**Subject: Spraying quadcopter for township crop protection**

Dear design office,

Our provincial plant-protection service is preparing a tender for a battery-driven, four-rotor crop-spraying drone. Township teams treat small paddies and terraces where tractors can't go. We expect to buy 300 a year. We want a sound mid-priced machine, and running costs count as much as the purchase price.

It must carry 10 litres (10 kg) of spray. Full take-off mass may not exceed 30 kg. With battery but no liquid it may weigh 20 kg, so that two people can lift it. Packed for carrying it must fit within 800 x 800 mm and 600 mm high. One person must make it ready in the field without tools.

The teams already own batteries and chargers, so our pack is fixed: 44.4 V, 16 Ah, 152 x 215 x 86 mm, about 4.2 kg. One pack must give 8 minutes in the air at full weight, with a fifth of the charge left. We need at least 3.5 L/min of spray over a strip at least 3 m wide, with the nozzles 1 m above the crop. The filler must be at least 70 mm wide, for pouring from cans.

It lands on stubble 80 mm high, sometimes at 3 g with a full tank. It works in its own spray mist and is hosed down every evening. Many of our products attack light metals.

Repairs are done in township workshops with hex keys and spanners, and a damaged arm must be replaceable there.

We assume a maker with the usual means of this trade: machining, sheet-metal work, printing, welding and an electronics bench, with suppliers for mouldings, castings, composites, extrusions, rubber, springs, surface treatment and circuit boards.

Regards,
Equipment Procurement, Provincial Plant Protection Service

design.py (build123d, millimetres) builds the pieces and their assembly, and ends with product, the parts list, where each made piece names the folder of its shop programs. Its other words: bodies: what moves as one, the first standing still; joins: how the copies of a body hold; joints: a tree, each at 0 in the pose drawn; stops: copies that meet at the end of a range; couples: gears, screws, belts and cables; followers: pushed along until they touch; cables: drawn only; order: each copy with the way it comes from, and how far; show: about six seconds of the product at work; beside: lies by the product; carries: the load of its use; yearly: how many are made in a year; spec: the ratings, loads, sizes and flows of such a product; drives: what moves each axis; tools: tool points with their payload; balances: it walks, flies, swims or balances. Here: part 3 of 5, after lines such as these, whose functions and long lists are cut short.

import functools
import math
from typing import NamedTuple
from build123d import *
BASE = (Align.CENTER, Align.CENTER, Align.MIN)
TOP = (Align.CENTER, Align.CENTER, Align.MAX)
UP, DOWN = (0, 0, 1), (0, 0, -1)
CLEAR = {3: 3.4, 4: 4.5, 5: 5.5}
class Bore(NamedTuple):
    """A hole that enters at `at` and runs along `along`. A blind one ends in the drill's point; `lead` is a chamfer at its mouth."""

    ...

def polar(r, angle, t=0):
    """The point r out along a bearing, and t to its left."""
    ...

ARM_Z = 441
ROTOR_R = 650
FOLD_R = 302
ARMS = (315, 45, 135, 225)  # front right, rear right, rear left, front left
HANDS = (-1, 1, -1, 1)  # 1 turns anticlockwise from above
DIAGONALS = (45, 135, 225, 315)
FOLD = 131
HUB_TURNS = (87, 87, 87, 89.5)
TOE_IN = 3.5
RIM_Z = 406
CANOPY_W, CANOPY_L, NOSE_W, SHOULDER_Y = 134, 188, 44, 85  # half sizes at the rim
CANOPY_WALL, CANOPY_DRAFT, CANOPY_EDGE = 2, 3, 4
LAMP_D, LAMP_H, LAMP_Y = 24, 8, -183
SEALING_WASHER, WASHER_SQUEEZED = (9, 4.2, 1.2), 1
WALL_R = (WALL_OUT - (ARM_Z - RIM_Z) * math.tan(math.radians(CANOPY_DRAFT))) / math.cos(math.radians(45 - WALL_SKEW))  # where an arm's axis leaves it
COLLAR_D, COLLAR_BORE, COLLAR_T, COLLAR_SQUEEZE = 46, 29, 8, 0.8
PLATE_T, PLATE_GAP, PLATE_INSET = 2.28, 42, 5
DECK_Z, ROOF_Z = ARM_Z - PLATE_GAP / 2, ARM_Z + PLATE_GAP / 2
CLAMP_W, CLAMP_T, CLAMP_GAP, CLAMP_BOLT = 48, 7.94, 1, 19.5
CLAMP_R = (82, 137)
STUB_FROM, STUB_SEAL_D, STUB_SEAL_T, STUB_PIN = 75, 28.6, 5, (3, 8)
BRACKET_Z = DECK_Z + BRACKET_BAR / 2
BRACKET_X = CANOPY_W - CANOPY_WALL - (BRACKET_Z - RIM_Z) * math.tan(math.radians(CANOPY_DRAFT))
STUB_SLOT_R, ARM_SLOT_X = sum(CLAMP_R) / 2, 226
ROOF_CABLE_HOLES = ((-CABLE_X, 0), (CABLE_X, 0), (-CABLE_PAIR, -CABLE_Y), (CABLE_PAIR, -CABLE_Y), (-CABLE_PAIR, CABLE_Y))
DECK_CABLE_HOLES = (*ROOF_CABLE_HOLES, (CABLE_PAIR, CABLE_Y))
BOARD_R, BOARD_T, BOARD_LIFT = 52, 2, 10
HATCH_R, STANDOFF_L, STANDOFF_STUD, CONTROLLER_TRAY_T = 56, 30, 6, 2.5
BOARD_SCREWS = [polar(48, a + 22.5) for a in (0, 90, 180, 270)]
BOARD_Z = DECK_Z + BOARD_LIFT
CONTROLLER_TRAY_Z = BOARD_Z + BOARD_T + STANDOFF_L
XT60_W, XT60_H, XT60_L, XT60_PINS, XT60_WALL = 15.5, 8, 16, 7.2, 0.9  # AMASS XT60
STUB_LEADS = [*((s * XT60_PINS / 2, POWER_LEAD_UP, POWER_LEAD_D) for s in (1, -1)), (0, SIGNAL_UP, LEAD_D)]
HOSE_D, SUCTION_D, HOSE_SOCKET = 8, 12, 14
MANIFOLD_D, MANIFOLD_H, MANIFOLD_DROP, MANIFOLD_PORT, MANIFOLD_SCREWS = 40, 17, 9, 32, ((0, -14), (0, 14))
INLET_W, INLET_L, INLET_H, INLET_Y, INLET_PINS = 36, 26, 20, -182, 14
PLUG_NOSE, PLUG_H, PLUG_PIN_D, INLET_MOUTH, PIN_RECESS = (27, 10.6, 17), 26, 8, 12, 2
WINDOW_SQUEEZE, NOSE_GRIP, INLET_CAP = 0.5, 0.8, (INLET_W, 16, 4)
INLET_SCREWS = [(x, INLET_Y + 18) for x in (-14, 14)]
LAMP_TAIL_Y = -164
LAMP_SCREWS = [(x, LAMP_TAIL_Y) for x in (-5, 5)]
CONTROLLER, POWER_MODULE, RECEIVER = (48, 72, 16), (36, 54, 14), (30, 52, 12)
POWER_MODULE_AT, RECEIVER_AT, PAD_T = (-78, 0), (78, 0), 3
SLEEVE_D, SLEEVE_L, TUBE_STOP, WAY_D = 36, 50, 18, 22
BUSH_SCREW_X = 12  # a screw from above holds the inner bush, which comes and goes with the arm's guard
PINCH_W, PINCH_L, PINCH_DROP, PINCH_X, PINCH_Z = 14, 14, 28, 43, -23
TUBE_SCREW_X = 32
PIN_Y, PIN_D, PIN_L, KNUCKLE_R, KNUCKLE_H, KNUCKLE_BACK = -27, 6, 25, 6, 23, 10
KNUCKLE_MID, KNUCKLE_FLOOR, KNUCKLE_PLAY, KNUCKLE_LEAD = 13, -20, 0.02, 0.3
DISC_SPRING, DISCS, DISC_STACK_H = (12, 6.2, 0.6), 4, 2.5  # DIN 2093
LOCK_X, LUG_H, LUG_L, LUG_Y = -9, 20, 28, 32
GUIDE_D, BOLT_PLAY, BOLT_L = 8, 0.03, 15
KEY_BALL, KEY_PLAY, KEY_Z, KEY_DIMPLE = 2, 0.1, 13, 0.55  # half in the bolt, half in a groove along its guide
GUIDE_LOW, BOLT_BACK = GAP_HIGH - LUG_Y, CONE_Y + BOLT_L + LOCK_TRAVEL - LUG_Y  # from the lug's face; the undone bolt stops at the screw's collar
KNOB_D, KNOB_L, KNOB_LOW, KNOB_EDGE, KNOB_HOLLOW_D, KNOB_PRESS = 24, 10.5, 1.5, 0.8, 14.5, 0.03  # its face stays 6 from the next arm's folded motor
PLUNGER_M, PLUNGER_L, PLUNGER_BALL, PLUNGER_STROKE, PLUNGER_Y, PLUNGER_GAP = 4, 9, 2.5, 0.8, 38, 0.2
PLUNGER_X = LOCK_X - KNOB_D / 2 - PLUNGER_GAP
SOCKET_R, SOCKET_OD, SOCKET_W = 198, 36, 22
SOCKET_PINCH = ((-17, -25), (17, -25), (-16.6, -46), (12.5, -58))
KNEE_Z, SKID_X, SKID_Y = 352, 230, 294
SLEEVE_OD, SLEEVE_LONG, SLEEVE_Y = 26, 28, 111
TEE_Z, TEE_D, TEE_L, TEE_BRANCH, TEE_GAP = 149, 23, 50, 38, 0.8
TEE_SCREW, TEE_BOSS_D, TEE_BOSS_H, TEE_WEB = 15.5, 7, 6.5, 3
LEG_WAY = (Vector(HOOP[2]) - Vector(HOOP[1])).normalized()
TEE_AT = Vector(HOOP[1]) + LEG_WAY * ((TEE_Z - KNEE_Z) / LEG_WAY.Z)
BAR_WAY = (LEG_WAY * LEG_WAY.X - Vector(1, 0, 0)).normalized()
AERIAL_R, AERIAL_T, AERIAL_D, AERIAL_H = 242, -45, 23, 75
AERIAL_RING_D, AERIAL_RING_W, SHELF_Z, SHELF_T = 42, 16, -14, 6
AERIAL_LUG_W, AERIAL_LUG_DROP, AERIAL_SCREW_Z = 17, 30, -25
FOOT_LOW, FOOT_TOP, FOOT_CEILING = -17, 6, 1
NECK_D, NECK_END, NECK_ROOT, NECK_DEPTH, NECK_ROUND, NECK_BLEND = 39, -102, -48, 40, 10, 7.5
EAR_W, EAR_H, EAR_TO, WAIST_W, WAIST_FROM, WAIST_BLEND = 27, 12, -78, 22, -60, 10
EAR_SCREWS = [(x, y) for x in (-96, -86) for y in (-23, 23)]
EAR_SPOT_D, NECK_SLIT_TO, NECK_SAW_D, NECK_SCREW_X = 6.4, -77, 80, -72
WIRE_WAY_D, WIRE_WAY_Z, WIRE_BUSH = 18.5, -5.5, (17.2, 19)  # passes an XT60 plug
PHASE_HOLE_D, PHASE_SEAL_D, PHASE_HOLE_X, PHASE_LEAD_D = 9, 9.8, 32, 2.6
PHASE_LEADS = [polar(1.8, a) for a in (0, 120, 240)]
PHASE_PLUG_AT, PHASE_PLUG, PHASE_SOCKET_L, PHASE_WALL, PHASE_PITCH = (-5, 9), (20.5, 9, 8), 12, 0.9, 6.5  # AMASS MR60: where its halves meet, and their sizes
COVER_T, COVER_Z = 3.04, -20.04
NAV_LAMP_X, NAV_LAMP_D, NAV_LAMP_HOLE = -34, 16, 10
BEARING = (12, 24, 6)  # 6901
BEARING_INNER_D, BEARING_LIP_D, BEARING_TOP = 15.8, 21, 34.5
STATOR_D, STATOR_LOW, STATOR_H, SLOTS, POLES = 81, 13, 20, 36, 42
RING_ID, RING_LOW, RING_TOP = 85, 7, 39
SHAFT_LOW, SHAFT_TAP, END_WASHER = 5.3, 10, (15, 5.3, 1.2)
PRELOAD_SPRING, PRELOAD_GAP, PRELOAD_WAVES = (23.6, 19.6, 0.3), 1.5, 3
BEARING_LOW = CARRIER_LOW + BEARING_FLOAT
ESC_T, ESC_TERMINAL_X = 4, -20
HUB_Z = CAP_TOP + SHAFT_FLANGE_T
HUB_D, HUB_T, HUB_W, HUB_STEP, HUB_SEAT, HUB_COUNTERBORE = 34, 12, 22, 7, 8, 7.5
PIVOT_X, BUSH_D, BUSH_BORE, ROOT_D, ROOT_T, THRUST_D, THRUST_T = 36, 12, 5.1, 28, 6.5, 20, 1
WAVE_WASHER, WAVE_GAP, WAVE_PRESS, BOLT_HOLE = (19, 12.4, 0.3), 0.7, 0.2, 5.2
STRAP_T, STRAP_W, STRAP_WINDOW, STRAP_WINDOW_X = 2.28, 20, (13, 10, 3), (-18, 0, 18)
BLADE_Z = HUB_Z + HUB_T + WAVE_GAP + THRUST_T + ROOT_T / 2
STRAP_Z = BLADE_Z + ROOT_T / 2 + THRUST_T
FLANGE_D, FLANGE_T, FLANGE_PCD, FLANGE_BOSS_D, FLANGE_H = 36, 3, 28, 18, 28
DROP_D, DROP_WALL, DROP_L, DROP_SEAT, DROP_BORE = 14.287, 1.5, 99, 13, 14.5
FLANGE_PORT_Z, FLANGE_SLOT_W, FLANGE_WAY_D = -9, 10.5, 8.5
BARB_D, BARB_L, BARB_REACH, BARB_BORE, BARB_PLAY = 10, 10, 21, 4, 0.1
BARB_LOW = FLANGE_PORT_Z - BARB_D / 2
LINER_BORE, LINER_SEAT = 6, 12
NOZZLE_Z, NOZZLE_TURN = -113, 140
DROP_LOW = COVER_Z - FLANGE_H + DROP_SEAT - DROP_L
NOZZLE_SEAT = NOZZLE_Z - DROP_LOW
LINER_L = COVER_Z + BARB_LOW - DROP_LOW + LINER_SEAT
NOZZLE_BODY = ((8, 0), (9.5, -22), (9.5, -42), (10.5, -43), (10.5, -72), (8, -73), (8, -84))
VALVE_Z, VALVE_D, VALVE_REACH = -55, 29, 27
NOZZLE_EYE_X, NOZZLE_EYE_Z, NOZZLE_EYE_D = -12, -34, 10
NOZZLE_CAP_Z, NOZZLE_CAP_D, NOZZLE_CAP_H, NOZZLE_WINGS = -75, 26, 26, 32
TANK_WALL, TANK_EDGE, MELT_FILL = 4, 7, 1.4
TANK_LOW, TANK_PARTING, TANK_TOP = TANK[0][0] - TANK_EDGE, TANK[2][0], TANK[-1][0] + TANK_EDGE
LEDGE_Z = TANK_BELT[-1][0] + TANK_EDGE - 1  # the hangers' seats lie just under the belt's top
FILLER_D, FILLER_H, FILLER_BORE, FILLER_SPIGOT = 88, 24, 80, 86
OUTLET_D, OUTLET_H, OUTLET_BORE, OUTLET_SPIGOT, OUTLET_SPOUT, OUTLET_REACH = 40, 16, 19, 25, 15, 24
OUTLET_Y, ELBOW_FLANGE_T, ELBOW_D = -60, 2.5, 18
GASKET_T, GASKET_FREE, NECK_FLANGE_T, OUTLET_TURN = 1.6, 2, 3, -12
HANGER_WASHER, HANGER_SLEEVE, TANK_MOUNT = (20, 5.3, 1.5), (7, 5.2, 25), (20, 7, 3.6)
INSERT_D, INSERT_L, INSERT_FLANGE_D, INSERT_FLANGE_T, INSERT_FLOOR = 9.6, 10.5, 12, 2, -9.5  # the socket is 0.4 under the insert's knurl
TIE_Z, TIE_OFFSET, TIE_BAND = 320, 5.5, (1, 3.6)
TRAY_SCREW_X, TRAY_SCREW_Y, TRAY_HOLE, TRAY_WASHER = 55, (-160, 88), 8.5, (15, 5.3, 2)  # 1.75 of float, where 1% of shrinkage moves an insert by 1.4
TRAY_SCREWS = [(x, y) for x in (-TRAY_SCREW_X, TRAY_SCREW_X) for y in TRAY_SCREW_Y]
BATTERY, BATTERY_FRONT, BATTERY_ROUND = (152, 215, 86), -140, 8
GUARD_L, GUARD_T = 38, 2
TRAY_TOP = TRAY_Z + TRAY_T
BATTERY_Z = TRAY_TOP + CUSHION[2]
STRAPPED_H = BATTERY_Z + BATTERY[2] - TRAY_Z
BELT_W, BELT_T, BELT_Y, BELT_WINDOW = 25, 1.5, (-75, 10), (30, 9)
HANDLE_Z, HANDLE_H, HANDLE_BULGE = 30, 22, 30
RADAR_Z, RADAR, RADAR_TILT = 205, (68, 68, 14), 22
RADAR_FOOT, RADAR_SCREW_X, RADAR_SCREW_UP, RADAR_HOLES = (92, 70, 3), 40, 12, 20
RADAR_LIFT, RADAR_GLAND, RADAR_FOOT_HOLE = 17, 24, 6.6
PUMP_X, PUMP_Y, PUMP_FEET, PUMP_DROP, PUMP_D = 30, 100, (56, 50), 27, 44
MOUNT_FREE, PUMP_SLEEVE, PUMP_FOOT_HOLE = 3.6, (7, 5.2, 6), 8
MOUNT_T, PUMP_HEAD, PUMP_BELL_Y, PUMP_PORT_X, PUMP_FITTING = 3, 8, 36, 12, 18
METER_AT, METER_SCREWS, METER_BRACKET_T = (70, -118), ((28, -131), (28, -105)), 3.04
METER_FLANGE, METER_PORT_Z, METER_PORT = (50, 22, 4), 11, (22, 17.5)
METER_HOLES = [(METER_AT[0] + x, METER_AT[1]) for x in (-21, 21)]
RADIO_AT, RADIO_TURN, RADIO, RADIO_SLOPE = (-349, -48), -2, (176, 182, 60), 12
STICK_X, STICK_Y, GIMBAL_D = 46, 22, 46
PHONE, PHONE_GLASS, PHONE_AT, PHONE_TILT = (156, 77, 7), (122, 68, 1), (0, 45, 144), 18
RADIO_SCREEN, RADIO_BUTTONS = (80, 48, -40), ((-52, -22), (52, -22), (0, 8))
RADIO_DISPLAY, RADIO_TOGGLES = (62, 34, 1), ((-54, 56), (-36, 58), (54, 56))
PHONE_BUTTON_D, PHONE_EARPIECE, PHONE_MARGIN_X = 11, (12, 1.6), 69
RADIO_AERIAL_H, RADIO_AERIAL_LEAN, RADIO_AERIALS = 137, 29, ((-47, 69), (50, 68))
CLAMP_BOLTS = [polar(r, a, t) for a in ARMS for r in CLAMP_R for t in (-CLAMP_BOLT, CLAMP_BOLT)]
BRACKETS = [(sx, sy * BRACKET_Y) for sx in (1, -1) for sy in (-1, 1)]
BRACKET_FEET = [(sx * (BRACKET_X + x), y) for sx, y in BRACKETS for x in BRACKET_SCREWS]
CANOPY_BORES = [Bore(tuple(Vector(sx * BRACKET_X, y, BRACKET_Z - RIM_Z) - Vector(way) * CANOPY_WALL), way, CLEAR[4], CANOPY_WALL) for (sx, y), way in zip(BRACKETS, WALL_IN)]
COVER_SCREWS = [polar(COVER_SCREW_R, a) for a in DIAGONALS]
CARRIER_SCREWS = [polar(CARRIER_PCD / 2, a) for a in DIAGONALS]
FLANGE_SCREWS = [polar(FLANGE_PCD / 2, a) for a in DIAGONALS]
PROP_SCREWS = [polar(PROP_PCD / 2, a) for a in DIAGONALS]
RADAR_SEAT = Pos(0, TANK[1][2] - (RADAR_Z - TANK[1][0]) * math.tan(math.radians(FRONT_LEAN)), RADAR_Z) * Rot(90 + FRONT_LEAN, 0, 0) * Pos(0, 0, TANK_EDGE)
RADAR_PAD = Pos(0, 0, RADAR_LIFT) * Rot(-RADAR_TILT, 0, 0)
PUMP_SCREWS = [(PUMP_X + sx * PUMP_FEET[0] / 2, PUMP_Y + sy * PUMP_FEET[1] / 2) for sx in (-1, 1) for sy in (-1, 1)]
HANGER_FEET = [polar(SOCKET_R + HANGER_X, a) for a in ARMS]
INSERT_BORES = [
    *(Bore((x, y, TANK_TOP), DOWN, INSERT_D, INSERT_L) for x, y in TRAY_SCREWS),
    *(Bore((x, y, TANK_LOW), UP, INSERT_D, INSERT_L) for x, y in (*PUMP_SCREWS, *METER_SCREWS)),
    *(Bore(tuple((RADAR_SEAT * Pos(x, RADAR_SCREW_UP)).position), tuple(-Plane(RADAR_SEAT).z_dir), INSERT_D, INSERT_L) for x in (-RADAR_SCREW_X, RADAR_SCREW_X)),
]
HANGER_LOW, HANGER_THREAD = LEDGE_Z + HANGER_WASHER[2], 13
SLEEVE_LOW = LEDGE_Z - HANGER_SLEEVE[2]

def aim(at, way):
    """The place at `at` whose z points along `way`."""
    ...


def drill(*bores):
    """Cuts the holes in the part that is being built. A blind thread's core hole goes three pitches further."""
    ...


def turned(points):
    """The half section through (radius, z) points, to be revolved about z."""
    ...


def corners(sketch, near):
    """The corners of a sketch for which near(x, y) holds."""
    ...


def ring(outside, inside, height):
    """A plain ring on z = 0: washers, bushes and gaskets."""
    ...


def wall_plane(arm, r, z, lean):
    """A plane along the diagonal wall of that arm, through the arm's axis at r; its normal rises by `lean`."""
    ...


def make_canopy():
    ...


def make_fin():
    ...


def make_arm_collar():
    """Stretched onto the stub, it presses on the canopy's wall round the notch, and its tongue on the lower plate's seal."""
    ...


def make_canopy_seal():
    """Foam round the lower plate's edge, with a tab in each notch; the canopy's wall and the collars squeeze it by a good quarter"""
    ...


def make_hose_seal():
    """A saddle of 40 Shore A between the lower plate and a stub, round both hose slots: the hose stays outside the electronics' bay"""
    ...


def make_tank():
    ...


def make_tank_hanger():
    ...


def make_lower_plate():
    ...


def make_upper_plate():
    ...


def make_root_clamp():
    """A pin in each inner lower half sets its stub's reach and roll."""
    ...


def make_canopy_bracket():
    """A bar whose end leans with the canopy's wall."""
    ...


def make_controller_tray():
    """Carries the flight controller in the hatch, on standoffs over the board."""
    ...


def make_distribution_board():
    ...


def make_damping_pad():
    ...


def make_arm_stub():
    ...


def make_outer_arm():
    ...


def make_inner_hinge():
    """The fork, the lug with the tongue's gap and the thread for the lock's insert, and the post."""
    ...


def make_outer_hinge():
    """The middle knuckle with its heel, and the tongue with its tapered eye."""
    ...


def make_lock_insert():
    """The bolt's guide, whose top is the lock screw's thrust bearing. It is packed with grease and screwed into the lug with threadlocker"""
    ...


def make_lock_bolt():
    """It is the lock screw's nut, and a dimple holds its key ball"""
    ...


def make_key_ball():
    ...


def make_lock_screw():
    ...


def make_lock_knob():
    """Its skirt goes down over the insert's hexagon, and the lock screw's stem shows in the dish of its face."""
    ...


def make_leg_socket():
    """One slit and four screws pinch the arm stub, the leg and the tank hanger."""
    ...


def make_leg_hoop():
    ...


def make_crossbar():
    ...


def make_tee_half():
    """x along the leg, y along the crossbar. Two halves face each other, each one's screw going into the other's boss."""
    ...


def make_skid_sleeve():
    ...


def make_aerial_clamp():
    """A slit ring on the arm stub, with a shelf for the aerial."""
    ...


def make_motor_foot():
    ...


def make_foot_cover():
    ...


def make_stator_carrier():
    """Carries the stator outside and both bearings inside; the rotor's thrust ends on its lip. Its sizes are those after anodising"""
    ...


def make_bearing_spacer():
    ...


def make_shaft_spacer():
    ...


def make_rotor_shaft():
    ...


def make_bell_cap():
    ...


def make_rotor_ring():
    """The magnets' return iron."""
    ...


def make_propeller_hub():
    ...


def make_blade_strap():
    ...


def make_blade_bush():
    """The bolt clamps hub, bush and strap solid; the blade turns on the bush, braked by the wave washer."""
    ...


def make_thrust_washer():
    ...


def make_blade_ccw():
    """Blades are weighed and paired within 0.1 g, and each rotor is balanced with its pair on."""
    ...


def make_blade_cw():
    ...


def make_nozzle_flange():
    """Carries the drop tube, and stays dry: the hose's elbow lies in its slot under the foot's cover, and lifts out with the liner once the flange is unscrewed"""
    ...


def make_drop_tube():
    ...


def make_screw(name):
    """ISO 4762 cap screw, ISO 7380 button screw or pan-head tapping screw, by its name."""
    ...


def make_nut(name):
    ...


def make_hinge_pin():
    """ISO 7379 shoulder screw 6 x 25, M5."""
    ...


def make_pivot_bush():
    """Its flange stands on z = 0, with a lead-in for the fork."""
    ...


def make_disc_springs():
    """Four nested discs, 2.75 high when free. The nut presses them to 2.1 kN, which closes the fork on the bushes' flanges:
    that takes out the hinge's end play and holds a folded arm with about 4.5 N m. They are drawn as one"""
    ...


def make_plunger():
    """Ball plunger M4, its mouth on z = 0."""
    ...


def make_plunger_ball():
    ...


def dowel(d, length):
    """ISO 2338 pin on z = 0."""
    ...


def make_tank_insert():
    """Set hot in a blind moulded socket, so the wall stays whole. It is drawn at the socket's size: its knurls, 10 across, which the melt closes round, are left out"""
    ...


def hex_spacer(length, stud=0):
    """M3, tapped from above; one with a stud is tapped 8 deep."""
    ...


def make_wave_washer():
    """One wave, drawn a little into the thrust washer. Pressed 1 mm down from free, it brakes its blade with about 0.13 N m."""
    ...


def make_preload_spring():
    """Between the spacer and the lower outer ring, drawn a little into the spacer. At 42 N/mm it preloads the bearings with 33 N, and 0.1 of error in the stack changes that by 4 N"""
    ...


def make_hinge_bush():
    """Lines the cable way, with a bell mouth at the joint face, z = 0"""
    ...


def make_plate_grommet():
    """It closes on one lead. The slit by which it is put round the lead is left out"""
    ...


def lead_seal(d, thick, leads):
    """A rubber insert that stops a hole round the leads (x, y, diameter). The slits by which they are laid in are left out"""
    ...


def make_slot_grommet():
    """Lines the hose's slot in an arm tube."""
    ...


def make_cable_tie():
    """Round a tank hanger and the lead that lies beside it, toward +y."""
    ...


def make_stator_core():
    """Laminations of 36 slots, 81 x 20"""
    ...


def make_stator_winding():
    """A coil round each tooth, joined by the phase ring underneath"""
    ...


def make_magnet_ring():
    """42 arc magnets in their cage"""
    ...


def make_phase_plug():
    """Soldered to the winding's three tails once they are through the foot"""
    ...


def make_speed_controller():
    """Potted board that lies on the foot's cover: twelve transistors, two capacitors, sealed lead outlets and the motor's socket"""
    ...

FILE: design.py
def make_navigation_lamp():
    with BuildPart() as lamp:
        Cylinder(NAV_LAMP_D / 2, 4.5, align=TOP)
        fillet(lamp.edges().sort_by(Axis.Z)[0], 3)
        Cylinder(NAV_LAMP_HOLE / 2, COVER_T, align=BASE)
    return lamp.part


def make_hose_barb():
    """An elbow, in the flange's frame: the arm's hose goes on toward -x, the liner from below. Its clamp nut is drawn as one with it"""
    r, hose, liner, root = BARB_D / 2, HOSE_D / 2, LINER_BORE / 2 + 0.02, BARB_REACH - BARB_L
    with BuildPart() as barb:
        revolve(turned([(0, -BARB_PLAY), (r, -BARB_PLAY), (r, BARB_LOW), (liner, BARB_LOW), (liner, BARB_LOW - BARB_L + 2), (liner - 0.4, BARB_LOW - BARB_L), (0, BARB_LOW - BARB_L)]), Axis.Z)
        with BuildSketch(Plane.XY.offset(FLANGE_PORT_Z)):
            Polygon((0, 0), (0, hose), (1 - root, hose), (1 - root, r), (-BARB_REACH, r), (-BARB_REACH, hose), (-root, hose), (-root, liner), (-BARB_REACH, liner - 0.4), (-BARB_REACH, 0), align=None)
        revolve(axis=Axis((0, 0, FLANGE_PORT_Z), (1, 0, 0)))
        drill(Bore((0, 0, BARB_LOW - BARB_L), UP, BARB_BORE, BARB_L + r + 2.5), Bore((0, 0, FLANGE_PORT_Z), (-1, 0, 0), BARB_BORE - 0.4, BARB_REACH))
    return barb.part


def make_nozzle_body():
    """Socket for the drop tube, plug-in inlet for the liner, screen and diaphragm anti-drip valve with its cap. The inlet's O-ring is left out"""
    with BuildPart() as body:
        revolve(turned([(0, 0), *NOZZLE_BODY, (0, NOZZLE_BODY[-1][1])]), Axis.Z)
        with Locations(aim((0, 0, VALVE_Z), (1, 0, 0))):
            Cylinder(9, 12, align=BASE)
            with Locations((0, 0, 11)):
                Cylinder(VALVE_D / 2 - 1, VALVE_REACH - 17, align=BASE)
                Cylinder(7, VALVE_REACH - 11, align=BASE)
                with PolarLocations(VALVE_D / 2 - 1.5, 8):
                    Cylinder(1.5, VALVE_REACH - 17, align=BASE)
        with BuildSketch(Plane.XZ):
            with Locations((NOZZLE_EYE_X, NOZZLE_EYE_Z)):
                Circle(NOZZLE_EYE_D / 2)
                Rectangle(-NOZZLE_EYE_X, NOZZLE_EYE_D, align=(Align.MIN, Align.CENTER))
                Circle(NOZZLE_EYE_D / 4, mode=Mode.SUBTRACT)
        extrude(amount=3, both=True)
        with Locations(aim((0, 0, VALVE_Z), (-1, 0, 0))):
            Cylinder(3.5, 14, align=BASE)
        drill(Bore((0, 0, 0), DOWN, DROP_BORE, NOZZLE_SEAT), Bore((0, 0, 0), DOWN, HOSE_D - 0.04, NOZZLE_SEAT + LINER_SEAT), Bore((0, 0, 0), DOWN, LINER_BORE, 100))
    return body.part


def make_nozzle_cap():
    with BuildPart() as cap:
        revolve(turned([(0, 0), (NOZZLE_CAP_D / 2, 0), (NOZZLE_CAP_D / 2, 8 - NOZZLE_CAP_H), (8, -NOZZLE_CAP_H), (0, -NOZZLE_CAP_H)]), Axis.Z)
        Box(3, NOZZLE_WINGS, NOZZLE_CAP_H - 2, align=TOP)
        with PolarLocations(NOZZLE_CAP_D / 2, 6):
            Cylinder(1.2, NOZZLE_CAP_H - 9, align=TOP)
        drill(Bore((0, 0, 0), DOWN, 2 * NOZZLE_BODY[-1][0], NOZZLE_CAP_Z - NOZZLE_BODY[-1][1]), Bore((0, 0, 0), DOWN, 10, NOZZLE_CAP_H))
    return cap.part


def make_nozzle_tip():
    """Flat fan, 110 degrees."""
    with BuildPart() as tip:
        Cylinder(5, 20, align=TOP)
        drill(Bore((0, 0, 0), DOWN, 6, 16), Bore((0, 0, 0), DOWN, 1.5, 20))
        with Locations((0, 0, -20)):
            Box(1.5, 10, 2, align=BASE, mode=Mode.SUBTRACT)
    return tip.part


def tank_neck(d, high, bore, spigot):
    """A threaded neck that is spin-welded into the tank's wall; z = 0 is the wall's outside"""
    with BuildPart() as neck:
        revolve(turned([(bore / 2, -TANK_WALL), (spigot / 2, -TANK_WALL), (spigot / 2, 0), (d / 2 + 6, 0), (d / 2 + 6, NECK_FLANGE_T), (d / 2, NECK_FLANGE_T), (d / 2, high), (bore / 2, high)]), Axis.Z)
    return neck.part


def screw_cap(neck, deep, ribs):
    """z = 0 is the inside of its top."""
    with BuildPart() as cap:
        with Locations((0, 0, 3)):
            Cylinder(neck / 2 + 3, deep + 3, align=TOP)
            with PolarLocations(neck / 2 + 3, ribs):
                Box(3, 3, deep, align=TOP)
        Cylinder(neck / 2, deep, align=TOP, mode=Mode.SUBTRACT)
    return cap.part


def make_filler_cap():
    with BuildPart() as cap:
        add(screw_cap(FILLER_D, FILLER_H - 4, 16))
        Cylinder(8, 7, align=BASE)  # breather valve
    return cap.part


def make_outlet_cap():
    """A union nut; it is fitted upside down."""
    with BuildPart() as cap:
        add(screw_cap(OUTLET_D, OUTLET_H + ELBOW_FLANGE_T - 2, 10))
        Hole(ELBOW_D / 2 + 0.25)
    return cap.part


def make_outlet_elbow():
    """With its strainer. It swivels until the nut clamps its flange on the gasket, and comes down on its hose for cleaning."""
    with BuildPart() as elbow:
        Cylinder(OUTLET_D / 2 - 1, ELBOW_FLANGE_T, align=BASE)
        Cylinder(OUTLET_BORE / 2 - 3, 22, align=TOP)
        Cylinder(ELBOW_D / 2, OUTLET_SPOUT + 9, align=BASE)
        with Locations(aim((0, 0, OUTLET_SPOUT), (0, 1, 0))):
            Cylinder(8, OUTLET_REACH, align=BASE)
        drill(Bore((0, 0, -22), UP, 9, 26 + OUTLET_SPOUT), Bore((0, 0, OUTLET_SPOUT), (0, 1, 0), 8, OUTLET_REACH), Bore((0, OUTLET_REACH, OUTLET_SPOUT), (0, -1, 0), SUCTION_D, HOSE_SOCKET))
    return elbow.part


def make_pump():
    """Foot, diaphragm head with its bypass valve, wobble-plate case and stator; z = 0 is the top of the foot, the head toward -y."""
    with BuildPart() as pump:
        with BuildSketch():
            RectangleRounded(PUMP_FEET[0] + 12, PUMP_FEET[1] + 12, 5)
            with GridLocations(*PUMP_FEET, 2, 2):
                Circle(PUMP_FOOT_HOLE / 2, mode=Mode.SUBTRACT)
        extrude(amount=-3)
        Box(24, PUMP_FEET[1], 8, align=TOP)
        with BuildSketch(Plane.XZ.offset(PUMP_HEAD)):
            with Locations((0, -PUMP_DROP)):
                RectangleRounded(PUMP_D + 2, PUMP_D + 2, 9)
        extrude(amount=24)
        with Locations(aim((0, -PUMP_HEAD, -PUMP_DROP), (0, 1, 0))):
            Cylinder(PUMP_D / 2, PUMP_HEAD + PUMP_BELL_Y, align=BASE)
            Cylinder(PUMP_D / 2 - 5.3, PUMP_HEAD + PUMP_BELL_Y + 17, align=BASE)
        with Locations(aim((0, -PUMP_HEAD - 12, -PUMP_DROP), DOWN)):
            Cylinder(7, PUMP_D / 2 + 8, align=BASE)
        for x in (-PUMP_PORT_X, PUMP_PORT_X):
            drill(Bore((x, -PUMP_HEAD - 24, -PUMP_DROP), (0, 1, 0), 12, 8))
    return pump.part


def make_pump_rotor():
    with BuildPart() as bell:
        Cylinder(PUMP_D / 2 - 3, 20, align=BASE)
        chamfer(bell.edges().sort_by(Axis.Z)[-1], 2)
        Cylinder(PUMP_D / 2 - 5.2, 16.6, align=BASE, mode=Mode.SUBTRACT)
        with PolarLocations(10, 5):
            Cylinder(3, 20, align=BASE, mode=Mode.SUBTRACT)
    return bell.part


def make_pump_fitting(hose):
    """Push-fit socket for a hose of that diameter."""
    way, r, floor = 0.375 * hose, hose / 2, PUMP_FITTING - HOSE_SOCKET
    with BuildPart() as fitting:
        revolve(turned([(way, -8), (6, -8), (6, 0), (8.5, 0), (8.5, 14), (7.5, 14), (7.5, 16), (9, 16), (9, PUMP_FITTING), (r, PUMP_FITTING), (r, floor), (way, floor)]), Axis.Z)
    return fitting.part


def make_flow_meter():
    with BuildPart() as meter:
        Box(*METER_FLANGE, align=TOP)
        Box(34, METER_FLANGE[1], 16, align=TOP)
        Box(24, METER_FLANGE[1] - 4, 26, align=TOP)
        for way in ((0, 1, 0), (1, 0, 0)):
            with Locations(aim((0, 0, -METER_PORT_Z), way)):
                Cylinder(6, METER_PORT[way[0]], align=BASE)
            drill(Bore((0, 0, -METER_PORT_Z), way, 6, METER_PORT[way[0]]), Bore(tuple(Vector(way) * METER_PORT[way[0]] - Vector(0, 0, METER_PORT_Z)), tuple(-Vector(way)), HOSE_D, HOSE_SOCKET))
        drill(*(Bore((x - METER_AT[0], 0, 0), DOWN, CLEAR[3], METER_FLANGE[2]) for x, _ in METER_HOLES))
    return meter.part


def make_manifold():
    """One inlet and four outlets, each a push-fit socket"""
    with BuildPart() as manifold:
        Cylinder(MANIFOLD_D / 2, MANIFOLD_H, align=TOP)
        for a in (0, *DIAGONALS):
            with Locations(aim((0, 0, -MANIFOLD_DROP), (*polar(1, a), 0))):
                Cylinder(6, MANIFOLD_PORT, align=BASE)
        drill(*(Bore((0, 0, -MANIFOLD_DROP), (*polar(1, a), 0), 6, MANIFOLD_PORT) for a in (0, *DIAGONALS)))
        drill(*(Bore((*polar(MANIFOLD_PORT, a), -MANIFOLD_DROP), (*polar(-1, a), 0), HOSE_D, HOSE_SOCKET) for a in (0, *DIAGONALS)))
        drill(*(Bore((x, y, 0), DOWN, 3, 9) for x, y in MANIFOLD_SCREWS))
    return manifold.part


def case(size, radius=3):
    with BuildPart() as box:
        with BuildSketch():
            RectangleRounded(size[0], size[1], radius)
        extrude(amount=size[2])
        fillet(box.edges().group_by(Axis.Z)[-1], radius / 2)
    return box.part


def module(size):
    """A cased module with a row of keyed sockets at each end"""
    with BuildPart() as box:
        add(case(size))
        with Locations((0, -size[1] / 2, size[2] / 2), (0, size[1] / 2, size[2] / 2)):
            with GridLocations(10, 0, int(size[0] // 11), 1):
                Box(8, 4, 5, mode=Mode.SUBTRACT)
    return box.part


def make_radar():
    with BuildPart() as radar:
        add(case(RADAR, 6))
        with Locations(aim((0, -RADAR[1] / 2, RADAR[2] / 2), (0, -1, 0))):
            Cylinder(6, 14, align=BASE)
            Cone(6, 3, RADAR_GLAND, align=BASE)
        drill(*(Bore((x, 0, 0), UP, 3, 9) for x in (-RADAR_HOLES, RADAR_HOLES)))
    return radar.part


def make_aerial():
    with BuildPart() as aerial:
        Cylinder(AERIAL_D / 2, AERIAL_H, align=BASE)
        fillet(aerial.edges().sort_by(Axis.Z)[-1], 2.5)
        drill(Bore((0, 0, 0), UP, 4, 12))
    return aerial.part


def make_status_lamp():
    with BuildPart() as lamp:
        Cylinder(LAMP_D / 2, LAMP_H, align=TOP)
        fillet(lamp.edges().filter_by(GeomType.CIRCLE), 2)
        Box(18, LAMP_TAIL_Y - LAMP_Y + 6, LAMP_H, align=(Align.CENTER, Align.MIN, Align.MAX))
        drill(*(Bore((x, y - LAMP_Y, 0), DOWN, CLEAR[3], LAMP_H) for x, y in LAMP_SCREWS))
    return lamp.part


def plug_key(play):
    """Round at the plus pole and square at the minus pole: turned over, the plug stops at the inlet's mouth, short of the pins"""
    w, h = PLUG_NOSE[0] + play, PLUG_NOSE[1] + play
    with BuildSketch() as key:
        SlotOverall(w, h)
        Rectangle(w / 2, h, align=(Align.MIN, Align.CENTER))
        fillet(corners(key, lambda x, y: x > w / 2 - 0.01), 0.5)
    return key.sketch


def make_power_inlet():
    """Its mouth is at y = 0; it hangs under the upper plate."""
    with BuildPart() as inlet:
        Box(INLET_W, INLET_L, INLET_H, align=(Align.CENTER, Align.MIN, Align.MAX))
        extrude(Plane.XZ * Pos(0, -INLET_H / 2) * plug_key(0.4), INLET_MOUTH, dir=(0, 1, 0), mode=Mode.SUBTRACT)
        drill(*(Bore((s * INLET_PINS / 2, 0, -INLET_H / 2), (0, 1, 0), PLUG_PIN_D - 0.04, INLET_L) for s in (1, -1)))
        drill(*(Bore((x, y - INLET_Y, 0), DOWN, 3, 9) for x, y in INLET_SCREWS))
    return inlet.part


def make_inlet_pin():
    with BuildPart() as pin:
        Cylinder(PLUG_PIN_D / 2, INLET_L - PIN_RECESS, align=BASE)
        fillet(pin.edges().sort_by(Axis.Z)[-1], 2)
    return pin.part


def make_window_seal():
    """Sponge rubber on the inlet's face, y = 0. The canopy's leaning wall squeezes it, and it closes round the nose of plug or cap"""
    top, low = (CANOPY_L - CANOPY_WALL + INLET_Y - (ROOF_Z + z - RIM_Z) * math.tan(math.radians(CANOPY_DRAFT)) + WINDOW_SQUEEZE for z in (0, -INLET_H))
    with BuildPart() as seal:
        with BuildSketch(Plane.YZ):
            Polygon((0, 0), (-top, 0), (-low, -INLET_H), (0, -INLET_H), align=None)
        extrude(amount=INLET_W / 2, both=True)
        extrude(Plane.XZ * Pos(0, -INLET_H / 2) * plug_key(-NOSE_GRIP), 4, dir=(0, -1, 0), mode=Mode.SUBTRACT)
    return seal.part


def make_inlet_cap():
    """A rubber dummy of the plug, standing on its nose. Its bores grip the inlet's pins"""
    with BuildPart() as cap:
        extrude(plug_key(0), PLUG_NOSE[2], dir=UP)
        with Locations((0, 0, PLUG_NOSE[2])):
            Box(*INLET_CAP, align=BASE)
        drill(*(Bore((s * INLET_PINS / 2, 0, 0), UP, PLUG_PIN_D - 0.4, INLET_MOUTH) for s in (1, -1)))
    return cap.part


def make_battery_plug():
    """It stands on its nose, which goes through the canopy's window into the inlet."""
    with BuildPart() as plug:
        extrude(plug_key(0), PLUG_NOSE[2], dir=UP)
        with BuildSketch(Plane.XZ):
            with Locations((0, (PLUG_NOSE[2] + PLUG_H) / 2)):
                Trapezoid(INLET_W, PLUG_H - PLUG_NOSE[2], 70, rotation=180)
        extrude(amount=8, both=True)
        drill(*(Bore((s * INLET_PINS / 2, 0, 0), UP, PLUG_PIN_D, INLET_MOUTH) for s in (1, -1)))
    return plug.part


def xt60(inset):
    """The keyed outline of an XT60 housing, on the plane where its halves meet: chamfered at the minus pole, square at the plus pole."""
    w, h = XT60_W / 2, XT60_H
    with BuildSketch(Plane.YZ) as section:
        Polygon((2.5 - w, 0), (w, 0), (w, h), (2.5 - w, h), (-w, h - 2.5), (-w, 2.5), align=None)
        if inset:
            offset(amount=-inset, kind=Kind.INTERSECTION)
    return section.sketch


def make_motor_socket():
    with BuildPart() as socket:
        extrude(xt60(0), -XT60_L)
        extrude(xt60(XT60_WALL), -XT60_L / 2, mode=Mode.SUBTRACT)
    return socket.part


def make_motor_plug():
    with BuildPart() as plug:
        extrude(xt60(0), XT60_L / 2)
        extrude(xt60(XT60_WALL - 0.02), 0.5 - XT60_L / 2)
    return plug.part


GUARDS = [Pos(sx * BATTERY[0] / 2, sy * BATTERY[1] / 2) * Rot(0, 0, 90 * k) for k, (sx, sy) in enumerate(((-1, -1), (1, -1), (1, 1), (-1, 1)))]


def make_battery_guard():
    """An angle down one corner of the pack."""
    with BuildPart() as guard:
        with BuildSketch():
            with Locations((GUARD_L, GUARD_L)):
                RectangleRounded(2 * GUARD_L, 2 * GUARD_L, BATTERY_ROUND)
                RectangleRounded(2 * (GUARD_L - GUARD_T), 2 * (GUARD_L - GUARD_T), BATTERY_ROUND - GUARD_T, mode=Mode.SUBTRACT)
            Rectangle(2 * GUARD_L, 2 * GUARD_L, mode=Mode.INTERSECT)
        extrude(amount=BATTERY[2])
    return guard.part


def make_battery():
    with BuildPart() as pack:
        Box(*BATTERY, align=BASE)
        fillet(pack.edges().filter_by(Axis.Z), BATTERY_ROUND)
        add([corner * make_battery_guard() for corner in GUARDS], mode=Mode.SUBTRACT)
    return pack.part


def make_battery_handle():
    """Webbing across the pack's front, bellied out."""
    w = BATTERY[0] / 2
    with BuildPart() as handle:
        with BuildSketch():
            for g, mode in ((BELT_T, Mode.ADD), (0, Mode.SUBTRACT)):
                with BuildLine():
                    Polyline((w + g, 0), (w + g, 40), (-w - g, 40), (-w - g, 0))
                    Spline((-w - g, 0), (-0.6 * w, -0.55 * HANDLE_BULGE - g), (0, -HANDLE_BULGE - g), (0.6 * w, -0.55 * HANDLE_BULGE - g), (w + g, 0), tangents=((0.2, -1), (0.2, 1)))
                make_face(mode=mode)
        extrude(amount=HANDLE_H)
    return handle.part


def make_battery_strap():
    """Hook-and-loop strap round pack and tray"""
    with BuildPart() as strap:
        with BuildSketch(Plane.XZ):
            RectangleRounded(BATTERY[0] + 2 * BELT_T, STRAPPED_H + 2 * BELT_T, BELT_T)
            Rectangle(BATTERY[0], STRAPPED_H, mode=Mode.SUBTRACT)
        extrude(amount=BELT_W / 2, both=True)
    return strap.part


RADIO_FACE = Pos(0, 0, RADIO[2]) * Rot(RADIO_SLOPE, 0, 0)

def make_radio_case():
    with BuildPart() as radio:
        with BuildSketch():
            RectangleRounded(RADIO[0], RADIO[1], 52)
        extrude(amount=2 * RADIO[2])
        split(bisect_by=Plane(RADIO_FACE), keep=Keep.BOTTOM)
        fillet(radio.faces().sort_by(Axis.Z)[-1].edges(), 14)
        fillet(radio.faces().sort_by(Axis.Z)[0].edges(), 12)
        with BuildSketch(Plane.XY.offset(24)):  # the seam between its halves
            RectangleRounded(RADIO[0] + 4, RADIO[1] + 4, 54)
            RectangleRounded(RADIO[0] - 2, RADIO[1] - 2, 51, mode=Mode.SUBTRACT)
        extrude(amount=1.5, mode=Mode.SUBTRACT)
        with BuildSketch(Plane(RADIO_FACE)):
            with Locations((0, RADIO_SCREEN[2])):
                Rectangle(*RADIO_SCREEN[:2])
        extrude(amount=-2, mode=Mode.SUBTRACT)
    return radio.part


def make_radio_gimbal():
    with BuildPart() as gimbal:
        revolve(turned([(0, 0), (GIMBAL_D / 2, 0), (GIMBAL_D / 2 - 1, 3), (17, 3), (15, 1), (11, 1), (8, 5), (0, 5)]), Axis.Z)
    return gimbal.part


def make_radio_stick():
    with BuildPart() as stick:
        revolve(turned([(0, 0), (2, 0), (2, 6), (4, 8), (4, 26), (0, 26)]), Axis.Z)
    return stick.part


def make_radio_button():
    with BuildPart() as button:
        Cylinder(6, 6, align=BASE)
        fillet(button.edges().sort_by(Axis.Z)[-1], 2)
    return button.part


def make_radio_toggle():
    with BuildPart() as toggle:
        revolve(turned([(0, 0), (4, 0), (4, 2), (2.5, 2), (2.5, 7), (1.2, 7), (1.8, 23), (1, 24), (0, 24)]), Axis.Z)
    return toggle.part


def make_radio_bezel():
    """The dark frame round the display."""
    with BuildPart() as bezel:
        Box(*RADIO_SCREEN[:2], 1, align=TOP)
        Box(*RADIO_DISPLAY, align=TOP, mode=Mode.SUBTRACT)
    return bezel.part


def make_radio_aerial():
    with BuildPart() as aerial:
        Cylinder(6, 2 * RADIO_AERIAL_H, rotation=(-RADIO_AERIAL_LEAN, 0, 0))
        fillet(aerial.edges().sort_by(Axis.Z)[-1], 5)
        split(bisect_by=Plane.XY)
    return aerial.part


def make_phone_holder():
    """Built in the transmitter's frame: a block on its face, a stem and a cradle."""
    cradle = Pos(PHONE_AT) * Rot(PHONE_TILT, 0, 0)
    with BuildPart() as holder:
        with Locations(RADIO_FACE * Pos(0, PHONE_AT[1] + 5)):
            Box(24, 40, 14, align=BASE)
        with Locations((0, PHONE_AT[1], RADIO[2] + 18)):
            Cylinder(5, PHONE_AT[2] - RADIO[2] - 21, align=BASE)
            Box(24, 14, 24, align=BASE)
        with Locations(cradle):
            Box(28, PHONE[1] + 6, 6, align=TOP)
            with GridLocations(0, PHONE[1] + 3, 1, 2):
                Box(28, 3, PHONE[2] - 1, align=BASE)
    return holder.part


def make_phone():
    with BuildPart() as phone:
        with BuildSketch():
            RectangleRounded(PHONE[0], PHONE[1], 10)
        extrude(amount=PHONE[2])
        with Locations((0, 0, PHONE[2])):
            Box(*PHONE_GLASS, align=TOP, mode=Mode.SUBTRACT)
        with BuildSketch(Plane.XY.offset(PHONE[2])):
            with Locations((PHONE_MARGIN_X, 0)):
                Circle(PHONE_BUTTON_D / 2)
            with Locations((-PHONE_MARGIN_X, 0)):
                SlotOverall(*PHONE_EARPIECE, rotation=90)
        extrude(amount=-0.5, mode=Mode.SUBTRACT)
    return phone.part


def glass(size):
    with BuildPart() as pane:
        Box(*size, align=TOP)
    return pane.part


# ================================================================ Places
FLIP = Rot(180, 0, 0)
stubs = [Rot(0, 0, a) * Pos(0, 0, ARM_Z) for a in ARMS]
hinges = [s * Pos(FOLD_R, 0) for s in stubs]
arms = [h * Pos(0, PIN_Y) * Rot(0, 0, -FOLD) * Pos(0, -PIN_Y) for h in hinges]
motors = [a * Pos(ROTOR_R - FOLD_R, 0) for a in arms]
rotors = [m * Rot(0, 0, turn) for m, turn in zip(motors, HUB_TURNS)]
pivots = [r * Pos(s * PIVOT_X, 0) for r in rotors for s in (1, -1)]
blades = [p * Pos(0, 0, BLADE_Z) * Rot(0, 0, 90 + (TOE_IN, -TOE_IN)[i % 2]) for i, p in enumerate(pivots)]
sockets = [s * Pos(SOCKET_R, 0) for s in stubs]
aerials = [stubs[k] * Pos(AERIAL_R, 0) for k in (0, 2)]
nozzles = [m * Pos(0, 0, NOZZLE_Z) * Rot(0, 0, NOZZLE_TURN) for m in motors]
fans = [m * Pos(0, 0, NOZZLE_Z) * Rot(0, 0, 90 - a) for m, a in zip(motors, ARMS)]  # each cap is clicked round until its wings and its fan lie along x, across the track, with the arm open
lugs = [h * aim((LOCK_X, LUG_Y, 0), (0, 1, 0)) for h in hinges]
locks = [lug * Pos(0, 0, BOLT_BACK) for lug in lugs]
bolts = [lock * Pos(0, 0, -BOLT_L) for lock in locks]  # undone
plungers = [h * aim((PLUNGER_X, PLUNGER_Y, 0), (1, 0, 0)) for h in hinges]
clamps = [s * Pos(r, 0) * Rot(turn, 0, 0) * Plane.YZ.location * Pos(0, 0, -CLAMP_T / 2) for turn in (180, 0) for s in stubs for r in CLAMP_R]
sides = [Location(), Rot(0, 0, 180)]
tee_planes = [Plane((sx * TEE_AT.X, sy * TEE_AT.Y, TEE_Z), x_dir=leg, z_dir=leg.cross(bar)) for sy in (1, -1) for sx in (1, -1) for leg, bar in [[Vector(sx * w.X, sy * w.Y, w.Z) for w in (LEG_WAY, BAR_WAY)]]]
tees = [p.location * Rot(0, turn, 0) for p in tee_planes for turn in (0, 180)]
brackets = [Pos(sx * BRACKET_X, y, BRACKET_Z) * Rot(0, 0, 90 - 90 * sx) for sx, y in BRACKETS]
canopy_holes = [Pos(0, 0, RIM_Z) * aim(b.at, -Vector(b.along)) for b in CANOPY_BORES]
inserts = [aim(b.at, -Vector(b.along)) for b in INSERT_BORES]
ties = [Pos(x, y, TIE_Z) * Rot(0, 0, 180 * (y > 0)) for x, y in HANGER_FEET if x > 0 or y < 0]
radar_foot = RADAR_SEAT * Pos(0, 0, INSERT_FLANGE_T)
radar = radar_foot * RADAR_PAD
battery = Pos(0, BATTERY_FRONT + BATTERY[1] / 2, BATTERY_Z)
UNDER_TANK = TANK_LOW - INSERT_FLANGE_T
pump = Pos(PUMP_X, PUMP_Y, UNDER_TANK - MOUNT_T)
pump_axis = pump * aim((0, PUMP_BELL_Y + 1, -PUMP_DROP), (0, 1, 0))
pump_ports = [pump * aim((x, -PUMP_HEAD - 24, -PUMP_DROP), (0, -1, 0)) for x in (-PUMP_PORT_X, PUMP_PORT_X)]
meter = Pos(*METER_AT, UNDER_TANK - METER_BRACKET_T)
outlet = Pos(0, OUTLET_Y, TANK_LOW - OUTLET_H - GASKET_T) * Rot(0, 0, OUTLET_TURN) * Rot(0, 180, 0)
BOARD_TOP, UNDER_DECK, ON_ROOF = BOARD_Z + BOARD_T, DECK_Z - PLATE_T, ROOF_Z + PLATE_T
ON_TRAY = CONTROLLER_TRAY_Z + CONTROLLER_TRAY_T
pads = [Pos(0, 0, ON_TRAY), Pos(*POWER_MODULE_AT, ON_ROOF), Pos(*RECEIVER_AT, ON_ROOF)]
plugs = [s * Pos(BOARD_R, 0, BOARD_TOP - ARM_Z) for s in stubs]
radio = Pos(*RADIO_AT) * Rot(0, 0, RADIO_TURN)
radio_face = radio * RADIO_FACE
phone = radio * Pos(PHONE_AT) * Rot(PHONE_TILT, 0, 0)


def upright(points, z, under=False, on=(Location(),)):
    """Places at height z over the points, on each of the frames; `under` turns them head down."""
    return [frame * Pos(x, y, z) * (FLIP if under else Location()) for frame in on for x, y in points]


# Each kind of screw: its standard and its places. A screw that goes into metal and has no lock nut takes medium threadlocker.
SCREWS = {
    "Clamp bolt": ("ISO4762 M3x55", upright(CLAMP_BOLTS, UNDER_DECK, True)),
    "Bracket screw": ("ISO7380 M3x10", upright(BRACKET_FEET, UNDER_DECK, True)),
    "Spacer screw": ("ISO7380 M3x6", upright(BOARD_SCREWS, UNDER_DECK, True)),
    "Standoff screw": ("ISO7380 M3x8", upright(BOARD_SCREWS, ON_TRAY)),
    "Manifold screw": ("ISO7380 M3x10", upright(MANIFOLD_SCREWS, DECK_Z)),
    "Lamp bolt": ("ISO7380 M3x16", upright(LAMP_SCREWS, UNDER_DECK - LAMP_H, True)),
    "Inlet screw": ("ISO7380 M3x10", upright(INLET_SCREWS, ON_ROOF)),
    "Canopy screw": ("ISO7380 M4x8", upright([(0, 0)], WASHER_SQUEEZED, on=canopy_holes)),
    "Socket screw": ("ISO4762 M4x20", [s * aim((x, SOCKET_W / 2, z), (0, 1, 0)) for s in sockets for x, z in SOCKET_PINCH]),
    "Socket pin screw": ("ISO7380 M3x5", upright([(0, 0)], SOCKET_OD / 2, on=sockets)),
    "Hinge pinch screw": ("ISO4762 M3x14", [f * aim((s * PINCH_X, PINCH_W / 2, PINCH_Z), (0, 1, 0)) for s, half in ((-1, hinges), (1, arms)) for f in half]),
    "Hinge tube screw": ("ISO7380 M3x5", [f * aim((s * TUBE_SCREW_X, t * SLEEVE_D / 2, 0), (0, t, 0)) for s, half in ((-1, hinges), (1, arms)) for f in half for t in (1, -1)]),
    "Bush screw": ("ISO7380 M3x8", upright([(-BUSH_SCREW_X, 0)], SLEEVE_D / 2, on=hinges)),
    "Tee screw": ("TAPPING 2.9x13", upright([(TEE_SCREW, TEE_SCREW)], TEE_BOSS_H, on=tees)),
    "Aerial clamp screw": ("TAPPING 2.9x16", [a * aim((0, AERIAL_LUG_W / 2, AERIAL_SCREW_Z), (0, 1, 0)) for a in aerials]),
    "Aerial screw": ("ISO7380 M4x16", upright([(0, AERIAL_T)], SHELF_Z - SHELF_T, True, aerials)),
    "Foot pinch screw": ("ISO4762 M3x12", upright(EAR_SCREWS, EAR_H / 2, on=motors)),
    "Foot tube screw": ("ISO4762 M3x6", upright([(NECK_SCREW_X, 0)], NECK_D / 2, on=motors)),
    "Carrier screw": ("ISO7380 M4x10", upright(CARRIER_SCREWS, FOOT_CEILING, True, motors)),
    "End screw": ("ISO7380 M5x10", upright([(0, 0)], BEARING_LOW - END_WASHER[2], True, motors)),
    "Cover screw": ("ISO7380 M3x8", upright(COVER_SCREWS, COVER_Z, True, motors)),
    "Flange screw": ("ISO4762 M3x6", upright(FLANGE_SCREWS, COVER_Z - FLANGE_T, True, motors)),
    "Hub screw": ("ISO4762 M4x20", upright(PROP_SCREWS, HUB_Z + HUB_SEAT, on=rotors)),
    "Blade bolt": ("ISO7380 M5x25", upright([(0, 0)], STRAP_Z + STRAP_T, on=pivots)),
    "Hanger screw": ("ISO7380 M5x40", upright(HANGER_FEET, SLEEVE_LOW - HANGER_WASHER[2], True)),
    "Tray screw": ("ISO7380 M5x12", upright(TRAY_SCREWS, TRAY_TOP + TRAY_WASHER[2])),
    "Pump screw": ("ISO7380 M5x16", upright(PUMP_SCREWS, UNDER_TANK - PUMP_SLEEVE[2], True)),
    "Meter bracket screw": ("ISO7380 M5x12", upright(METER_SCREWS, UNDER_TANK - METER_BRACKET_T, True)),
    "Meter screw": ("ISO4762 M3x8", upright(METER_HOLES, UNDER_TANK - METER_BRACKET_T - METER_FLANGE[2], True)),
    "Radar bracket screw": ("ISO7380 M5x12", upright([(x, RADAR_SCREW_UP) for x in (-RADAR_SCREW_X, RADAR_SCREW_X)], RADAR_FOOT[2], on=[radar_foot])),
    "Radar screw": ("ISO7380 M3x10", upright([(x, 0) for x in (-RADAR_HOLES, RADAR_HOLES)], -RADAR_FOOT[2], True, [radar])),
}


def copies(piece, places):
    return [place * piece for place in places]


def screws(name):
    return copies(make_screw(SCREWS[name][0]), SCREWS[name][1])


def lifted(frames, z):
    return [frame * Pos(0, 0, z) for frame in frames]


if __name__ == "__main__":
    bearings = [m * Pos(0, 0, z) for m in motors for z in (BEARING_LOW, BEARING_TOP - BEARING[2])]
    assembly = Compound(children=[
        Pos(0, 0, UNDER_DECK) * make_lower_plate(),  # Lower plate-1
        Pos(0, 0, ROOF_Z) * make_upper_plate(),  # Upper plate-1
        *copies(make_root_clamp(), clamps),  # Root clamp
        *screws("Clamp bolt"),  # Clamp bolt
        *copies(make_nut("ISO10511 M3"), upright(CLAMP_BOLTS, ON_ROOF)),  # Clamp nut
        *copies(make_canopy_bracket(), brackets),  # Canopy bracket
        *screws("Bracket screw"),  # Bracket screw
        Pos(0, 0, RIM_Z) * make_canopy(),  # Canopy-1
        Pos(0, 0, RIM_Z) * make_fin(),  # Fin-1
        Pos(0, 0, UNDER_DECK) * make_canopy_seal(),  # Canopy seal-1
        *copies(make_plate_grommet(), [*upright(DECK_CABLE_HOLES, DECK_Z), *upright(ROOF_CABLE_HOLES, ON_ROOF)]),  # Plate grommet
        *copies(ring(*SEALING_WASHER), canopy_holes),  # Canopy washer
        *screws("Canopy screw"),  # Canopy screw
        *copies(make_arm_collar(), [wall_plane(a, WALL_R + COLLAR_T / 2 - COLLAR_SQUEEZE, ARM_Z, CANOPY_DRAFT).offset(-COLLAR_T / 2).location for a in ARMS]),  # Arm collar
        Pos(0, 0, BOARD_Z) * make_distribution_board(),  # Distribution board-1
        *copies(hex_spacer(BOARD_LIFT), upright(BOARD_SCREWS, DECK_Z)),  # Board spacer
        *screws("Spacer screw"),  # Spacer screw
        *copies(hex_spacer(STANDOFF_L, STANDOFF_STUD), upright(BOARD_SCREWS, BOARD_TOP)),  # Standoff
        Pos(0, 0, CONTROLLER_TRAY_Z) * make_controller_tray(),  # Controller tray-1
        *screws("Standoff screw"),  # Standoff screw
        *copies(make_motor_socket(), plugs),  # Motor socket
        *copies(make_motor_plug(), plugs),  # Motor plug
        *copies(make_damping_pad(), pads),  # Damping pad
        pads[0] * Pos(0, 0, PAD_T) * module(CONTROLLER),  # Flight controller-1
        pads[1] * Pos(0, 0, PAD_T) * module(POWER_MODULE),  # Power module-1
        pads[2] * Pos(0, 0, PAD_T) * module(RECEIVER),  # Receiver-1
        Pos(0, INLET_Y, ROOF_Z) * make_power_inlet(),  # Power inlet-1
        *copies(make_inlet_pin(), [aim((s * INLET_PINS / 2, INLET_Y + INLET_L, ROOF_Z - INLET_H / 2), (0, -1, 0)) for s in (1, -1)]),  # Inlet pin
        *screws("Inlet screw"),  # Inlet screw
        Pos(0, INLET_Y, ROOF_Z) * make_window_seal(),  # Window seal-1
        Pos(0, INLET_Y + INLET_MOUTH, ROOF_Z - INLET_H / 2) * Plane.XZ.location * make_inlet_cap(),  # Inlet cap-1
        Pos(0, LAMP_Y, UNDER_DECK) * make_status_lamp(),  # Status lamp-1
        *screws("Lamp bolt"),  # Lamp bolt
        *copies(make_nut("ISO10511 M3"), upright(LAMP_SCREWS, DECK_Z)),  # Lamp nut
        Pos(0, 0, UNDER_DECK) * make_manifold(),  # Hose manifold-1
        *screws("Manifold screw"),  # Manifold screw
        *copies(make_arm_stub(), stubs),  # Arm stub
        *copies(dowel(*STUB_PIN), upright([(CLAMP_R[0], 0)], -PLATE_GAP / 2, on=stubs)),  # Stub pin
        *copies(lead_seal(STUB_SEAL_D, STUB_SEAL_T, STUB_LEADS), [s * Plane.YZ.offset(STUB_FROM).location for s in stubs]),  # Stub seal
        *copies(make_hose_seal(), upright([(STUB_SLOT_R, 0)], -PLATE_GAP / 2, on=stubs)),  # Hose seal
        *copies(make_slot_grommet(), [f * Pos(x, 0) for x, tubes in ((STUB_SLOT_R, stubs), (ARM_SLOT_X, arms)) for f in tubes]),  # Slot grommet
        *copies(make_leg_socket(), sockets),  # Leg socket
        *screws("Socket screw"),  # Socket screw
        *screws("Socket pin screw"),  # Socket pin screw
        *copies(make_leg_hoop(), sides),  # Leg hoop
        *copies(make_crossbar(), sides),  # Crossbar
        *copies(make_tee_half(), tees),  # Tee half
        *screws("Tee screw"),  # Tee screw
        *copies(make_skid_sleeve(), [f * aim((SKID_X, y, SLEEVE_OD / 2), (0, 1, 0)) for f in sides for y in (-SLEEVE_Y, SLEEVE_Y)]),  # Skid sleeve
        *copies(make_aerial_clamp(), aerials),  # Aerial clamp
        *screws("Aerial clamp screw"),  # Aerial clamp screw
        *copies(make_aerial(), upright([(0, AERIAL_T)], SHELF_Z, on=aerials)),  # Aerial
        *screws("Aerial screw"),  # Aerial screw
        *copies(make_inner_hinge(), hinges),  # Inner hinge
        *copies(make_outer_hinge(), arms),  # Outer hinge
        *screws("Hinge pinch screw"),  # Hinge pinch screw
        *screws("Hinge tube screw"),  # Hinge tube screw
        *copies(make_hinge_pin(), upright([(0, PIN_Y)], KNUCKLE_H / 2 + DISC_STACK_H, on=hinges)),  # Hinge pin
        *copies(make_disc_springs(), upright([(0, PIN_Y)], KNUCKLE_H / 2, on=hinges)),  # Hinge spring
        *copies(make_nut("ISO7040 M5"), upright([(0, PIN_Y)], -KNUCKLE_H / 2, True, hinges)),  # Hinge nut
        *copies(make_pivot_bush(), [a * aim((0, PIN_Y, s * KNUCKLE_MID / 2), (0, 0, s)) for a in arms for s in (1, -1)]),  # Pivot bush
        *copies(make_hinge_bush(), [f * Plane((0, 0, 0), x_dir=UP, z_dir=(s, 0, 0)).location for s, half in ((-1, hinges), (1, arms)) for f in half]),  # Hinge bush
        *screws("Bush screw"),  # Bush screw
        *copies(make_lock_screw(), locks),  # Lock screw
        *copies(make_lock_knob(), lifted(lugs, KNOB_LOW)),  # Lock knob
        *copies(make_lock_insert(), lugs),  # Lock insert
        *copies(make_lock_bolt(), bolts),  # Lock bolt
        *copies(make_key_ball(), upright([(GUIDE_D / 2, 0)], KEY_Z, on=bolts)),  # Key ball
        *copies(make_plunger(), plungers),  # Lock plunger
        *copies(make_plunger_ball(), lifted(plungers, PLUNGER_STROKE - PLUNGER_BALL / 2)),  # Plunger ball
        *copies(make_outer_arm(), arms),  # Outer arm
        *copies(make_motor_foot(), motors),  # Motor foot
        *copies(ring(WIRE_WAY_D - 0.1, *WIRE_BUSH), [m * aim((NECK_END + NECK_DEPTH, 0, WIRE_WAY_Z), (1, 0, 0)) for m in motors]),  # Wire bush
        *copies(lead_seal(PHASE_SEAL_D, FOOT_TOP - FOOT_CEILING, [(x, y, PHASE_LEAD_D) for x, y in PHASE_LEADS]), upright([(PHASE_HOLE_X, 0)], FOOT_CEILING, on=motors)),  # Phase seal
        *screws("Foot pinch screw"),  # Foot pinch screw
        *screws("Foot tube screw"),  # Foot tube screw
        *copies(make_stator_carrier(), motors),  # Stator carrier
        *screws("Carrier screw"),  # Carrier screw
        *copies(ring(BEARING[1], BEARING_INNER_D + 0.2, BEARING[2]), bearings),  # Bearing outer ring
        *copies(ring(BEARING_INNER_D, BEARING[0], BEARING[2]), bearings),  # Bearing inner ring
        *copies(make_bearing_spacer(), lifted(motors, BEARING_LOW + BEARING[2] + PRELOAD_GAP)),  # Bearing spacer
        *copies(make_preload_spring(), lifted(motors, BEARING_LOW + BEARING[2])),  # Preload spring
        *copies(make_shaft_spacer(), lifted(motors, BEARING_LOW + BEARING[2])),  # Shaft spacer
        *copies(make_stator_core(), lifted(motors, STATOR_LOW)),  # Stator core
        *copies(make_stator_winding(), lifted(motors, STATOR_LOW)),  # Stator winding
        *copies(make_magnet_ring(), lifted(rotors, STATOR_LOW)),  # Magnet ring
        *copies(make_rotor_ring(), lifted(rotors, RING_LOW)),  # Rotor ring
        *copies(make_bell_cap(), rotors),  # Bell cap
        *copies(make_rotor_shaft(), rotors),  # Rotor shaft
        *copies(ring(*END_WASHER), lifted(rotors, BEARING_LOW - END_WASHER[2])),  # End washer
        *screws("End screw"),  # End screw
        *copies(make_foot_cover(), lifted(motors, COVER_Z)),  # Foot cover
        *screws("Cover screw"),  # Cover screw
        *copies(make_speed_controller(), lifted(motors, FOOT_LOW)),  # Speed controller
        *copies(make_phase_plug(), upright([PHASE_PLUG_AT], FOOT_LOW + ESC_T, on=motors)),  # Phase plug
        *copies(make_navigation_lamp(), upright([(NAV_LAMP_X, 0)], COVER_Z, on=(motors[0], motors[3]))),  # Green lamp
        *copies(make_navigation_lamp(), upright([(NAV_LAMP_X, 0)], COVER_Z, on=motors[1:3])),  # Red lamp
        *copies(make_propeller_hub(), lifted(rotors, HUB_Z)),  # Propeller hub
        *screws("Hub screw"),  # Hub screw
        *copies(make_blade_cw(), [b for i, b in enumerate(blades) if HANDS[i // 2] < 0]),  # Blade CW
        *copies(make_blade_ccw(), [b for i, b in enumerate(blades) if HANDS[i // 2] > 0]),  # Blade CCW
        *copies(make_blade_bush(), lifted(pivots, HUB_Z + HUB_T)),  # Blade bush
        *copies(make_thrust_washer(), [p * Pos(0, 0, z) for p in pivots for z in (HUB_Z + HUB_T + WAVE_GAP, STRAP_Z - THRUST_T)]),  # Thrust washer
        *copies(make_wave_washer(), lifted(pivots, HUB_Z + HUB_T)),  # Wave washer
        *copies(make_blade_strap(), lifted(rotors, STRAP_Z)),  # Blade strap
        *screws("Blade bolt"),  # Blade bolt
        *copies(make_nut("ISO7040 M5"), upright([(0, 0)], HUB_Z + HUB_STEP, True, pivots)),  # Blade nut
        *copies(make_nozzle_flange(), lifted(motors, COVER_Z)),  # Nozzle flange
        *screws("Flange screw"),  # Flange screw
        *copies(make_hose_barb(), lifted(motors, COVER_Z)),  # Hose barb
        *copies(ring(HOSE_D, LINER_BORE, LINER_L), lifted(motors, DROP_LOW - LINER_SEAT)),  # Drop liner
        *copies(make_drop_tube(), lifted(motors, DROP_LOW)),  # Drop tube
        *copies(make_nozzle_body(), nozzles),  # Nozzle body
        *copies(make_nozzle_cap(), lifted(fans, NOZZLE_CAP_Z)),  # Nozzle cap
        *copies(make_nozzle_tip(), lifted(fans, NOZZLE_BODY[-1][1])),  # Nozzle tip
        Location() * make_tank(),  # Tank-1
        *copies(make_tank_insert(), inserts),  # Tank insert
        *copies(make_tank_hanger(), upright(HANGER_FEET, HANGER_LOW)),  # Tank hanger
        *copies(ring(*HANGER_WASHER), [*upright(HANGER_FEET, LEDGE_Z), *upright(HANGER_FEET, SLEEVE_LOW, True)]),  # Hanger washer
        *copies(ring(*HANGER_SLEEVE), upright(HANGER_FEET, SLEEVE_LOW)),  # Hanger sleeve
        *copies(ring(*TANK_MOUNT), upright(HANGER_FEET, SLEEVE_LOW)),  # Tank mount
        *screws("Hanger screw"),  # Hanger screw
        *copies(make_cable_tie(), ties),  # Cable tie
